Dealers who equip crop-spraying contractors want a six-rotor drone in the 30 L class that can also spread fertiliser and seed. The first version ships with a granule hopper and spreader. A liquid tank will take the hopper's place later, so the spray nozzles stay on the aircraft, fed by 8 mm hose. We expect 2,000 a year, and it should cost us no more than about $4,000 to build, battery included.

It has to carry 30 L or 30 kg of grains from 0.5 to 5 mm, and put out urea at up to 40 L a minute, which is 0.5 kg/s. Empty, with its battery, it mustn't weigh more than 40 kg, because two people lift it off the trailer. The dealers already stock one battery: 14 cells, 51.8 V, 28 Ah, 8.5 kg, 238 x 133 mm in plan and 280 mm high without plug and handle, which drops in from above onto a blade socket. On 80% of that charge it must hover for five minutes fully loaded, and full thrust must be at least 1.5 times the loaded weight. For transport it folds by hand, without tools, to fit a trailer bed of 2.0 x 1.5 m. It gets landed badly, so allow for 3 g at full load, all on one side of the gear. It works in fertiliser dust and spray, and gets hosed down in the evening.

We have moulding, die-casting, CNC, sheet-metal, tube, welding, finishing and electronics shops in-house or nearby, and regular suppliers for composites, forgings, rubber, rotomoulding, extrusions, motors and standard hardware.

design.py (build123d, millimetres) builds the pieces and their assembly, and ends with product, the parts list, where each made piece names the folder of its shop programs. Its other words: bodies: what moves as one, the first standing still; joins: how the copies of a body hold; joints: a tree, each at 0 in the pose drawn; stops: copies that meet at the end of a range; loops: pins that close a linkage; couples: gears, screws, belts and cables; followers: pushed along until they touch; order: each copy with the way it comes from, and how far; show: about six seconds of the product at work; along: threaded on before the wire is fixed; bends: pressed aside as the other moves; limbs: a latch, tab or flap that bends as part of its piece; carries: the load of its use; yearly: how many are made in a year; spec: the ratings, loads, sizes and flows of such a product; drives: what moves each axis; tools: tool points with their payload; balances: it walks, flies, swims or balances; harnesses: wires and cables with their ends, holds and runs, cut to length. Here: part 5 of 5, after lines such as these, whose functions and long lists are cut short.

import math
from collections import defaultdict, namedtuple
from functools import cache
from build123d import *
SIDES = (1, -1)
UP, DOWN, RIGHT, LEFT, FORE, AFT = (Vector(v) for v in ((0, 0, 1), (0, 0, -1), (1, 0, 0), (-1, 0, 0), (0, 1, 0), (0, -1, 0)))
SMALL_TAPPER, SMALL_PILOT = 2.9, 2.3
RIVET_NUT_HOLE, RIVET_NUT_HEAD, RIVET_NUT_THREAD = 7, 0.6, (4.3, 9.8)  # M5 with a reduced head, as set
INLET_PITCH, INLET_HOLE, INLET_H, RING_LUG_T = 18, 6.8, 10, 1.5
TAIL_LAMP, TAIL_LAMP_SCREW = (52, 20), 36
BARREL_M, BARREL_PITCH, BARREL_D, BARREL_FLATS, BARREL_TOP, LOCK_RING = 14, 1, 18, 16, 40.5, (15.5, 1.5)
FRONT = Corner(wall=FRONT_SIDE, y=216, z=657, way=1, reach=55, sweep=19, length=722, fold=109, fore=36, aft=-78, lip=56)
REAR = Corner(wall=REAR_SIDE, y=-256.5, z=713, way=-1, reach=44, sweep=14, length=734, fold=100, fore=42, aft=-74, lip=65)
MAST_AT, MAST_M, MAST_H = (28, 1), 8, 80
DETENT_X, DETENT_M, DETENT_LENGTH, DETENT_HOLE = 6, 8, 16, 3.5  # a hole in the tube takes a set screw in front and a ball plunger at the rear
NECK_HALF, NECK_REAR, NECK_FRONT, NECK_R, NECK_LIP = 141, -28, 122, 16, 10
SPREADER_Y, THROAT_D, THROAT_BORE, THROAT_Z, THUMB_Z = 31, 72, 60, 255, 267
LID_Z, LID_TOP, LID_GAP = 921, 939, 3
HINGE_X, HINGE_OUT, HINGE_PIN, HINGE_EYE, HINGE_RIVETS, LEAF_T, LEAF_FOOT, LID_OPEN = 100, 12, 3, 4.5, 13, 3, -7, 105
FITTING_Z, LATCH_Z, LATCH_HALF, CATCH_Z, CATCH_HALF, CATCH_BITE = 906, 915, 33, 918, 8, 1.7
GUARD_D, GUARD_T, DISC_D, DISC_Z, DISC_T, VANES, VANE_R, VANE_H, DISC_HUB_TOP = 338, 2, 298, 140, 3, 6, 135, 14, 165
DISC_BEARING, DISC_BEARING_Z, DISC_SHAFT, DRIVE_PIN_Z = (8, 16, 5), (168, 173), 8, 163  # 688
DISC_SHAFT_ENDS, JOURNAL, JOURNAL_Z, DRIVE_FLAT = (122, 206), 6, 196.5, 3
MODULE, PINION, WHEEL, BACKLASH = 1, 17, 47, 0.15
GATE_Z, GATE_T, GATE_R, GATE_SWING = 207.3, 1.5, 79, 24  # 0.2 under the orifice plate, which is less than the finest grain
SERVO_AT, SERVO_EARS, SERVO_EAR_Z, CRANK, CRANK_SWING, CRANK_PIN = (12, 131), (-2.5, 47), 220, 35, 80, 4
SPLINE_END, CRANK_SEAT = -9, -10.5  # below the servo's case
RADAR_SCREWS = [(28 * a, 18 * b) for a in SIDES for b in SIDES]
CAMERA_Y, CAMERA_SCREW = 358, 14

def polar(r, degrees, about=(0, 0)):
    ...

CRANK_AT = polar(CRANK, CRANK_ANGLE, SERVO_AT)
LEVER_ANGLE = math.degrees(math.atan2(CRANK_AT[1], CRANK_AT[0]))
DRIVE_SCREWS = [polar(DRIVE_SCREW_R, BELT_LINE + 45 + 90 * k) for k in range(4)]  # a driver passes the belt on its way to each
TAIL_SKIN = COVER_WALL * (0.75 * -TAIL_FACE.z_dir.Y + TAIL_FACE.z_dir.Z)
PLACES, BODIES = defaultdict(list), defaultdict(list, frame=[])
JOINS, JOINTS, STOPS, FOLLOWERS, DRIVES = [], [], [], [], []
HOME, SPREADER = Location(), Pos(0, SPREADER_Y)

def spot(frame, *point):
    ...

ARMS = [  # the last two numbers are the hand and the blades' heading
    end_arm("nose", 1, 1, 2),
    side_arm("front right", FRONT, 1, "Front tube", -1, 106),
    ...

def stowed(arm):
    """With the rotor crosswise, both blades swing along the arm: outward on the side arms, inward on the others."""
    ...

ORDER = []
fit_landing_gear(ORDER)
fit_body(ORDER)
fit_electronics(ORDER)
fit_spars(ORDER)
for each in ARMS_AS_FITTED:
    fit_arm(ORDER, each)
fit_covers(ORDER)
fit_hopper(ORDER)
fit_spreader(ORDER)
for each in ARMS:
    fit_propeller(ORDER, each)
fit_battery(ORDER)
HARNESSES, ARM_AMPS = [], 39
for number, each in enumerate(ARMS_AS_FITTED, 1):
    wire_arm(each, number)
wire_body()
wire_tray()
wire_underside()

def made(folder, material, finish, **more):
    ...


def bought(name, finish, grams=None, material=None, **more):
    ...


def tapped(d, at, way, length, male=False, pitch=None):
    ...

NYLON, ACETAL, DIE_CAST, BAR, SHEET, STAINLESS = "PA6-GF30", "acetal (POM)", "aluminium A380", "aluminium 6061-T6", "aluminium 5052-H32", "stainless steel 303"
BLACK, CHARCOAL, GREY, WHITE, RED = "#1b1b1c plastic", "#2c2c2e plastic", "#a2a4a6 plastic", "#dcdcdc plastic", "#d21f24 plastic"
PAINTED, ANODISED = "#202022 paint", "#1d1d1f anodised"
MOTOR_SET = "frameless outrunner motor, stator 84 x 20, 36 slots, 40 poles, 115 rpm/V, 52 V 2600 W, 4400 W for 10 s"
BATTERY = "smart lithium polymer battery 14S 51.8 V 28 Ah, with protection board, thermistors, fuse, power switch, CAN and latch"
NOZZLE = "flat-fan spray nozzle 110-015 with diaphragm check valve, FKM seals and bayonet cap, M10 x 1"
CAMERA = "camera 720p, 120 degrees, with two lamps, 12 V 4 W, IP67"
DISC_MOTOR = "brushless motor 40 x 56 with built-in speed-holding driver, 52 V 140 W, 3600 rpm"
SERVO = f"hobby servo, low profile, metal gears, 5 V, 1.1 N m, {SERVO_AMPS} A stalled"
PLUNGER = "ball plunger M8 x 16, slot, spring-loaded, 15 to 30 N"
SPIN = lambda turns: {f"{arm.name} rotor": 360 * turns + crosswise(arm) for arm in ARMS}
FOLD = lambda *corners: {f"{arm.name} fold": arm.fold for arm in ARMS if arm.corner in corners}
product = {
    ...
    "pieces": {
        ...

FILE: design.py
        "Front tube": made("front_tube", "aluminium 7075-T6", ANODISED),
        "Rear tube": made("rear_tube", "aluminium 7075-T6", ANODISED),
        "End tube": made("end_tube", "aluminium 7075-T6", ANODISED),
        "High clip": made("high_clip", "TPU", BLACK),
        "Low clip": made("low_clip", "TPU", BLACK),
        "Motor mount": made("motor_mount", DIE_CAST, PAINTED),
        "Controller lid": made("controller_lid", SHEET, ANODISED),
        "Terminal cover": made("terminal_cover", SHEET, ANODISED),
        "Motor base": made("motor_base", DIE_CAST, PAINTED),
        "Bearing spacer": made("bearing_spacer", BAR, "aluminium"),
        "Bearing retainer": made("bearing_retainer", BAR, "aluminium"),
        "Motor bell": made("motor_bell", DIE_CAST, PAINTED),
        "Motor shaft": made("motor_shaft", "stainless steel 420", "stainless steel"),
        "Propeller hub": made("propeller_hub", BAR, ANODISED),
        "Hub plate": made("hub_plate", SHEET, ANODISED),
        "CCW blade": made("ccw_blade", NYLON, CHARCOAL),
        "CW blade": made("cw_blade", NYLON, CHARCOAL),
        "Lamp cap": made("lamp_cap", "PC", "clear"),
        "Fork cap": made("fork_cap", NYLON, BLACK),
        "Fork saddle": made("fork_saddle", NYLON, BLACK),
        "Fork stem": made("fork_stem", BAR, ANODISED),
        "Fork bar": made("fork_bar", NYLON, BLACK),
        "Fork sole": made("fork_sole", NYLON, BLACK),
        "Leg": made("leg", BAR, ANODISED),
        "Brace": made("brace", BAR, ANODISED),
        "Skid": made("skid", BAR, ANODISED),
        "Skid sleeve": made("skid_sleeve", "foam", "black rubber"),
        "Skid tee": made("skid_tee", NYLON, BLACK),
        "Left brace shell": made("left_brace_shell", NYLON, BLACK),
        "Right brace shell": made("right_brace_shell", NYLON, BLACK),
        "Leg socket": made("leg_socket", NYLON, BLACK),
        "Radar saddle": made("radar_saddle", NYLON, BLACK),
        "Hopper": made("hopper", "HDPE", WHITE),
        "Lid seal": made("lid_seal", "rubber EPDM", "black rubber"),
        "Hopper lid": made("hopper_lid", "ASA", CHARCOAL),
        "Lid hinge": made("lid_hinge", "PA6", GREY),
        "Lid keeper": made("lid_keeper", "PA6", GREY),
        "Spreader gearbox": made("spreader_gearbox", NYLON, BLACK),
        "Orifice plate": made("orifice_plate", SHEET, ANODISED),
        "Gate": made("gate", "stainless steel 304", "stainless steel"),
        "Spreader hood": made("spreader_hood", NYLON, BLACK),
        "Motor box": made("motor_box", NYLON, BLACK),
        "Disc shaft": made("disc_shaft", STAINLESS, "stainless steel", threads=[tapped(DISC_SHAFT, (0, 0, DISC_SHAFT_ENDS[0]), UP, 21, male=True)]),
        "Pinion": made("pinion", ACETAL, WHITE),
        "Cluster gear": made("cluster_gear", "PA6", WHITE),
        "Stirrer gear": made("stirrer_gear", ACETAL, WHITE),
        "Stirrer": made("stirrer", "stainless steel 304", "stainless steel"),
        "Clutch plate": made("clutch_plate", "phenolic laminate", "#5a3a22 plastic"),
        "Disc guard": made("disc_guard", "ASA", BLACK),
        "Spreader disc": made("spreader_disc", NYLON, BLACK),
        "Disc nut": made("disc_nut", NYLON, BLACK, threads=[tapped(DISC_SHAFT, (0, 0, DISC_Z), DOWN, 15)]),
        "Spreader board": made("spreader_board", "FR4", "green"),
        "Screw M3x8": bought("ISO4762 M3x8", "blackened steel"),
        "Screw M3x10": bought("ISO7380 M3x10", "blackened steel"),
        "Cover screw": bought("ISO7380 M3x8", "blackened steel"),
        "Servo screw": bought("ISO4762 M3x35", "blackened steel"),
        "Screw M4x14": bought("ISO4762 M4x14", "blackened steel"),
        "Motor screw": bought("ISO4762 M4x25", "blackened steel"),
        "Hub screw": bought("ISO7380 M4x30", "blackened steel"),
        "Tee bolt": bought("ISO7380 M4x35", "blackened steel"),
        "Leg bolt": bought("ISO7380 M4x40", "blackened steel"),
        "Screw M5x12": bought("ISO4762 M5x12", "blackened steel"),
        "Screw M5x16": bought("ISO4762 M5x16", "blackened steel"),
        "Screw M5x20": bought("ISO4762 M5x20", "blackened steel"),
        "Terminal screw": bought("ISO7380 M6x10", "stainless steel"),
        "Nut M4": bought("ISO10511 M4", "blackened steel"),
        "Nut M5": bought("ISO7040 M5", "stainless steel"),
        "Washer M5": bought("ISO7089 M5", "stainless steel"),
        "Clinch nut": bought("CLINCH M3", "stainless steel"),
        "Rivet nut": bought("blind rivet nut M5, reduced head, sheet 0.5-3, stainless", "stainless steel", 1.6, "stainless steel", set=True,
                            threads=[tapped(5, DOWN * RIVET_NUT_THREAD[0], DOWN, RIVET_NUT_THREAD[1] - RIVET_NUT_THREAD[0])]),
        "Lug plug": bought("screw plug M14 x 1 x 8, slotted, nylon", BLACK, 1.3, "nylon", threads=[tapped(BARREL_M, (0, 0, 0), DOWN, 8, male=True, pitch=BARREL_PITCH)]),
        "Fork screw": bought("set screw M8 x 16, cone point, ISO 4027", "stainless steel", 4.4, "stainless steel", threads=[tapped(DETENT_M, UP * 2.5, UP, DETENT_LENGTH - 3.5, male=True)]),
        "Plunger body": bought(PLUNGER, "stainless steel", 4.8, "stainless steel", threads=[tapped(DETENT_M, (0, 0, 0), UP, DETENT_LENGTH, male=True)]),
        "Plunger ball": bought(PLUNGER, "stainless steel", 0.37, "stainless steel"),
        "Lock O-ring": bought("ORING 15.5x1.5", "black rubber"),
        "Board screw": bought("TAPPING 2.9x9.5", "stainless steel"),
        "Short tapper": bought("TAPPING 3.5x9.5", "stainless steel"),
        "Long tapper": bought("TAPPING 3.5x13", "blackened steel"),
        "Sunk tapper": bought("countersunk thread-forming screw 2.9 x 9.5", "blackened steel", 0.4, "stainless steel", threads=[tapped(SMALL_TAPPER, DOWN * 1.5, DOWN, 8, male=True, pitch=-1.1)]),
        "Arm rivet": bought("blind rivet 4 x 12, dome, aluminium, grip 6.5 to 8.5", ANODISED, 0.9, "aluminium", set=True),
        "Hopper rivet": bought("blind rivet 4 x 10, dome, aluminium, grip 5 to 6.5", "aluminium", 0.8, "aluminium", set=True),
        "Pin clip": bought("DIN6799 7", "stainless steel"),
        "Shaft circlip": bought("shaft circlip DIN 471 12 x 1, groove 11.5 x 1.1", "stainless steel", 0.5, "spring steel", flexible=True),
        "Hinge pin": bought("knurled pin 3 x 16, knurl 4 long at one end", "stainless steel", 0.9, "stainless steel"),
        "Swivel pin": bought("coiled spring pin 3 x 10, stainless", "stainless steel", 0.35, "spring steel"),
        "Drive pin": bought("ISO2338 3x14", "stainless steel"),
        "Cluster pin": bought("knurled pin 6 x 28, knurl 10 long at one end", "stainless steel", 6.2, "stainless steel"),
        "Pivot bush": bought("flanged composite bush 8 x 10 x 7.5, flange 15, steel-backed PTFE", "bronze", 2.5, "steel"),
        "Stirrer bush": bought("flanged plain bush 12 x 14 x 9, flange 20, plastic", GREY, 0.8, "plastic"),
        "Motor bearing": bought("BEARING 6901", "steel"),
        "Motor bearing inner": bought("BEARING 6901", "steel"),
        "Disc bearing": bought("BEARING 688", "stainless steel"),
        "Disc bearing inner": bought("BEARING 688", "stainless steel"),
        "Blade washer": bought("ptfe washer 8.2 x 20 x 0.5", BLACK, 0.3, "PTFE"),
        "Blade shim": bought("shim ring 8 x 20 x 0.5", "stainless steel", 1, "stainless steel"),
        "Blade spring": bought("wave spring washer 8.4 x 18 x 0.18, 1.6 high when free, 65 N", "stainless steel", 0.3, "spring steel", flexible=True),
        "Blade pin": bought("hollow dowel 8 p6 x 5.3 x 15, hardened", "stainless steel", 3.3, "stainless steel 420"),
        "Preload spring": bought("wave spring washer 12.8 x 15.6 x 0.2, 2 high when free, 20 N", "stainless steel", 0.1, "spring steel", flexible=True),
        "Clutch spring": bought("disc spring DIN 2093 C, 20 x 10.2 x 0.5, 254 N", "stainless steel", 0.9, "stainless spring steel 301", flexible=True),
        "Stirrer washer": bought("large washer 3.7 x 14 x 1", "stainless steel", 1.1, "stainless steel"),
        "Servo spacer": bought("spacer sleeve 3.2 x 6 x 8, nylon", WHITE, 0.2, "nylon"),
        "Board spacer": bought("spacer sleeve 3.2 x 6 x 20, nylon", WHITE, 0.5, "nylon"),
        "Blade bolt": bought("ISO7380 M5x22", "blackened steel"),
        "Thumb screw": bought("knurled thumb screw M5 x 50, with collar and nylon locking patch, head 20 x 11.5", "blackened steel", 20, "stainless steel", threads=[tapped(5, (0, 0, 0), DOWN, 50, male=True)]),
        "Thumb spacer": bought("spacer sleeve 5.3 x 8 x 35, aluminium", ANODISED, 2.7, "aluminium"),
        "Hopper screw": bought("knurled thumb screw M5 x 12, with collar, head 20 x 10", "stainless steel", 12.5, "stainless steel", threads=[tapped(5, (0, 0, 0), DOWN, 12, male=True)]),
        "Cable bung": bought("slit rubber cable bung for a 28 mm tube, 30 across when free, 12 long, bore 11", "black rubber", 7.5, "rubber EPDM"),
        "Port grommet": bought("rubber grommet, blind, slit, for a 25 mm hole, 25 x 19, 4 mm panel", "black rubber", 2.2, "rubber EPDM", flexible=True),
        "Belly grommet": bought("rubber grommet for an 8 mm hole, 3.5 mm panel", "black rubber", 0.5, "rubber EPDM"),
        "Box grommet": bought("rubber grommet for an 8 mm hole, 2 mm panel", "black rubber", 0.4, "rubber EPDM"),
        "Sensor grommet": bought("rubber grommet for a 6 mm hole, 2 mm panel", "black rubber", 0.3, "rubber EPDM"),
        "Socket grommet": bought("rubber grommet for a 7 mm hole, 2 mm panel", "black rubber", 0.3, "rubber EPDM"),
        "Socket ferrule": bought("flanged ferrule 3.6 x 4.4 x 6, flange 10", "brass", 0.8, "brass"),
        "Canopy gasket": bought("self-adhesive EPDM foam tape 3 x 2, 1130 long", "black rubber", 2, "foam"),
        "Rear gasket": bought("self-adhesive EPDM foam tape 3 x 2, 610 long", "black rubber", 1, "foam"),
        "Socket gasket": bought("self-adhesive EPDM foam tape 3 x 2, 230 long", "black rubber", 0.4, "foam"),
        "Disc pulley": bought("timing pulley 3M, 42 teeth, for a 9 mm belt, D bore 8", "aluminium", 35, "aluminium"),
        "Motor pulley": bought("timing pulley 3M, 14 teeth, for a 9 mm belt, D bore 5", "aluminium", 3.5, "aluminium"),
        "Belt": bought("timing belt round-tooth 3 mm, 9 wide, endless, 354 long, 118 teeth", "black rubber", 7.5, "rubber"),
        "Stator": bought(MOTOR_SET, "copper", 585, "electrical steel and copper"),
        "Magnet ring": bought(MOTOR_SET, PAINTED, 212, "steel"),
        "Speed controller": bought("potted sensorless speed controller 14S, 100 V transistors, 80 A, 120 A for 10 s, PWM and CAN, with navigation lamp", BLACK, 120, "potted board"),
        "Nozzle body": bought(NOZZLE, BLACK, 14, "acetal", threads=[tapped(10, (0, 0, 0), UP, 7, male=True, pitch=1)]),
        "Nozzle cap": bought(NOZZLE, RED, 7, "acetal"),
        "Battery case": bought(BATTERY, "#77797c plastic", 7000, "cased cells"),
        "Battery band": bought(BATTERY, CHARCOAL, 1300, "cased cells"),
        "Battery latch": bought(BATTERY, CHARCOAL, 3, "PC", flexible=True),
        "Battery top": bought(BATTERY, "#8e9093 plastic", 130, "PC-ABS"),
        "Battery handle": bought(BATTERY, CHARCOAL, 60, "PC-ABS"),
        "Battery gauge": bought(BATTERY, CHARCOAL, 10, "PC"),
        "Battery socket": bought("blade power socket, 10 power and 2 data blades, 60 V 300 A, 600 A for 10 s", BLACK, 105, "PBT and copper"),
        "Power terminal": bought("board power terminal, 2 poles, M6, 18 mm pitch, 250 A", BLACK, 24, "brass", threads=[tapped(6, (s * INLET_PITCH / 2, 0, INLET_H), DOWN, INLET_H - 1) for s in SIDES]),
        "Flight controller": bought("flight controller 5 V 3 W with inertial unit, barometer, compass and two-antenna GNSS", ANODISED, 110, "aluminium"),
        "Power module": bought("power module 18-100 V to 5 V 3 A, with voltage sensing", ANODISED, 45, "aluminium"),
        "Nose radar": bought("obstacle radar 24 GHz, 12 V 2 W, CAN", BLACK, 70, "PC"),
        "Ground radar": bought("terrain radar 24 GHz, 12 V 2 W, CAN, IP67", BLACK, 210, "PC", threads=[tapped(3, (x, y, 0), DOWN, 8) for x, y in RADAR_SCREWS]),
        "Camera": bought(CAMERA, BLACK, 60, "aluminium", threads=[tapped(3, (s * CAMERA_SCREW, 0, 0), DOWN, 7) for s in SIDES]),
        "Headlamp": bought(CAMERA, WHITE, 1, "PC"),
        "Receiver": bought("control, telemetry and video radio link 2.4 GHz, 12 V 4 W, with two stub aerials", BLACK, 60, "PC"),
        "Antenna mast": bought("helical GNSS aerial on a mast, M8 stud", BLACK, 35, "ASA", threads=[tapped(MAST_M, (0, 0, 0), DOWN, MAST_M, male=True)]),
        "Tail lamp": bought("status lamp module 12 V 1 W, CAN", "#8a0a0a plastic", 18, "PC", threads=[tapped(3, (s * TAIL_LAMP_SCREW, 0, -TAIL_SKIN), DOWN, 7) for s in SIDES]),
        "Spreader socket": bought("panel socket M8, 5 poles, 60 V 4 A, IP67", "nickel", 6, "brass", threads=[tapped(8, (0, 0, 0), DOWN, 10, male=True, pitch=1)]),
        "Socket nut": bought("panel nut M8 x 1", "nickel", 1, "brass", threads=[tapped(8, (0, 0, 0), UP, 2.5, pitch=1)]),
        "Disc motor": bought(DISC_MOTOR, ANODISED, 310, "aluminium", threads=[tapped(3, (x, y, 0), UP, 7) for x, y in DRIVE_SCREWS]),
        "Disc motor shaft": bought(DISC_MOTOR, "steel", 9, "steel"),
        "Gate servo": bought(SERVO, BLACK, 44, "pa6, glass-filled"),
        "Servo shaft": bought(SERVO, "brass", 2, "brass", threads=[tapped(3, (0, 0, SPLINE_END), UP, 9)]),
        "Servo crank": bought("servo arm 35 mm, 25 splines, with a 4 mm pin", "aluminium", 6, "aluminium"),
        "Empty sensor": bought("capacitive level sensor 5 V, senses through the wall, IP67", BLACK, 30, "ABS"),
    },
    "bodies": BODIES,
    "joins": JOINS,
    "joints": JOINTS,
    "stops": STOPS,
    "limbs": [{"name": "latch", "of": "Hopper lid-1", "box": [[-LATCH_HALF - 1, NECK_FRONT + 2, LATCH_Z - 5], [LATCH_HALF + 1, NECK_FRONT + 20, LID_TOP - 4]],
               "at": [0, NECK_FRONT + LID_GAP + 1, LID_TOP - 4], "axis": RIGHT, "range": [0, 8]}],
    "bends": [["Battery latch-1", "Battery socket-1"]],
    "followers": FOLLOWERS,
    "couples": [
        {"follows": "disc motor", "drive": "disc", "between": ["Motor pulley-1", "Disc pulley-1"], "belt": "Belt-1"},
        {"follows": "cluster", "drive": "disc", "ratio": -PINION / WHEEL, "between": ["Cluster gear-1", "Pinion-1"]},
        {"follows": "stirrer", "drive": "cluster", "ratio": -PINION / WHEEL, "between": ["Stirrer gear-1", "Cluster gear-1"]},
    ],
    "loops": [{"between": ["gate", "gate crank"], "type": "slot", "at": spot(SPREADER, *CRANK_AT, GATE_Z + GATE_T / 2), "axis": UP, "along": (*polar(1, LEVER_ANGLE), 0)}],
    "drives": DRIVES,
    "tools": [{"on": "Hopper-1", "at": [0, SPREADER_Y, 600], "payload_kg": 30}],
    "balances": True,
    "carries": [{"on": ["Hopper-1"], "newtons": 300}],
    "harnesses": HARNESSES,
    "order": ORDER,
    "show": [
        {"move": {"latch": 8}, "seconds": 0.1},
        {"move": {"lid": LID_OPEN}, "seconds": 0.4},
        {"move": {"lid": 0}, "seconds": 0.4},
        {"move": {"latch": 0}, "seconds": 0.1},
        {"move": {**SPIN(2), "disc": 540, "gate servo": CRANK_SWING}, "seconds": 1.5, "steady": True},
        {"move": {**SPIN(4), "disc": 1080, "gate servo": 0}, "seconds": 1.5, "steady": True},
        {"move": {name: value for arm in ARMS for name, value in stowed(arm).items()}, "seconds": 0.6},
        {"move": FOLD(REAR, None), "seconds": 0.8},
        {"move": FOLD(FRONT), "seconds": 0.8},
    ],
    "spec": {
        "grams": 34500,
        "volts": 51.8,
        "loads": [{"on": f"Motor mount-{n}", "newtons": 190, "way": UP} for n in (1, 2, 3)],  # full thrust, 1.7 times the loaded weight
    },
}
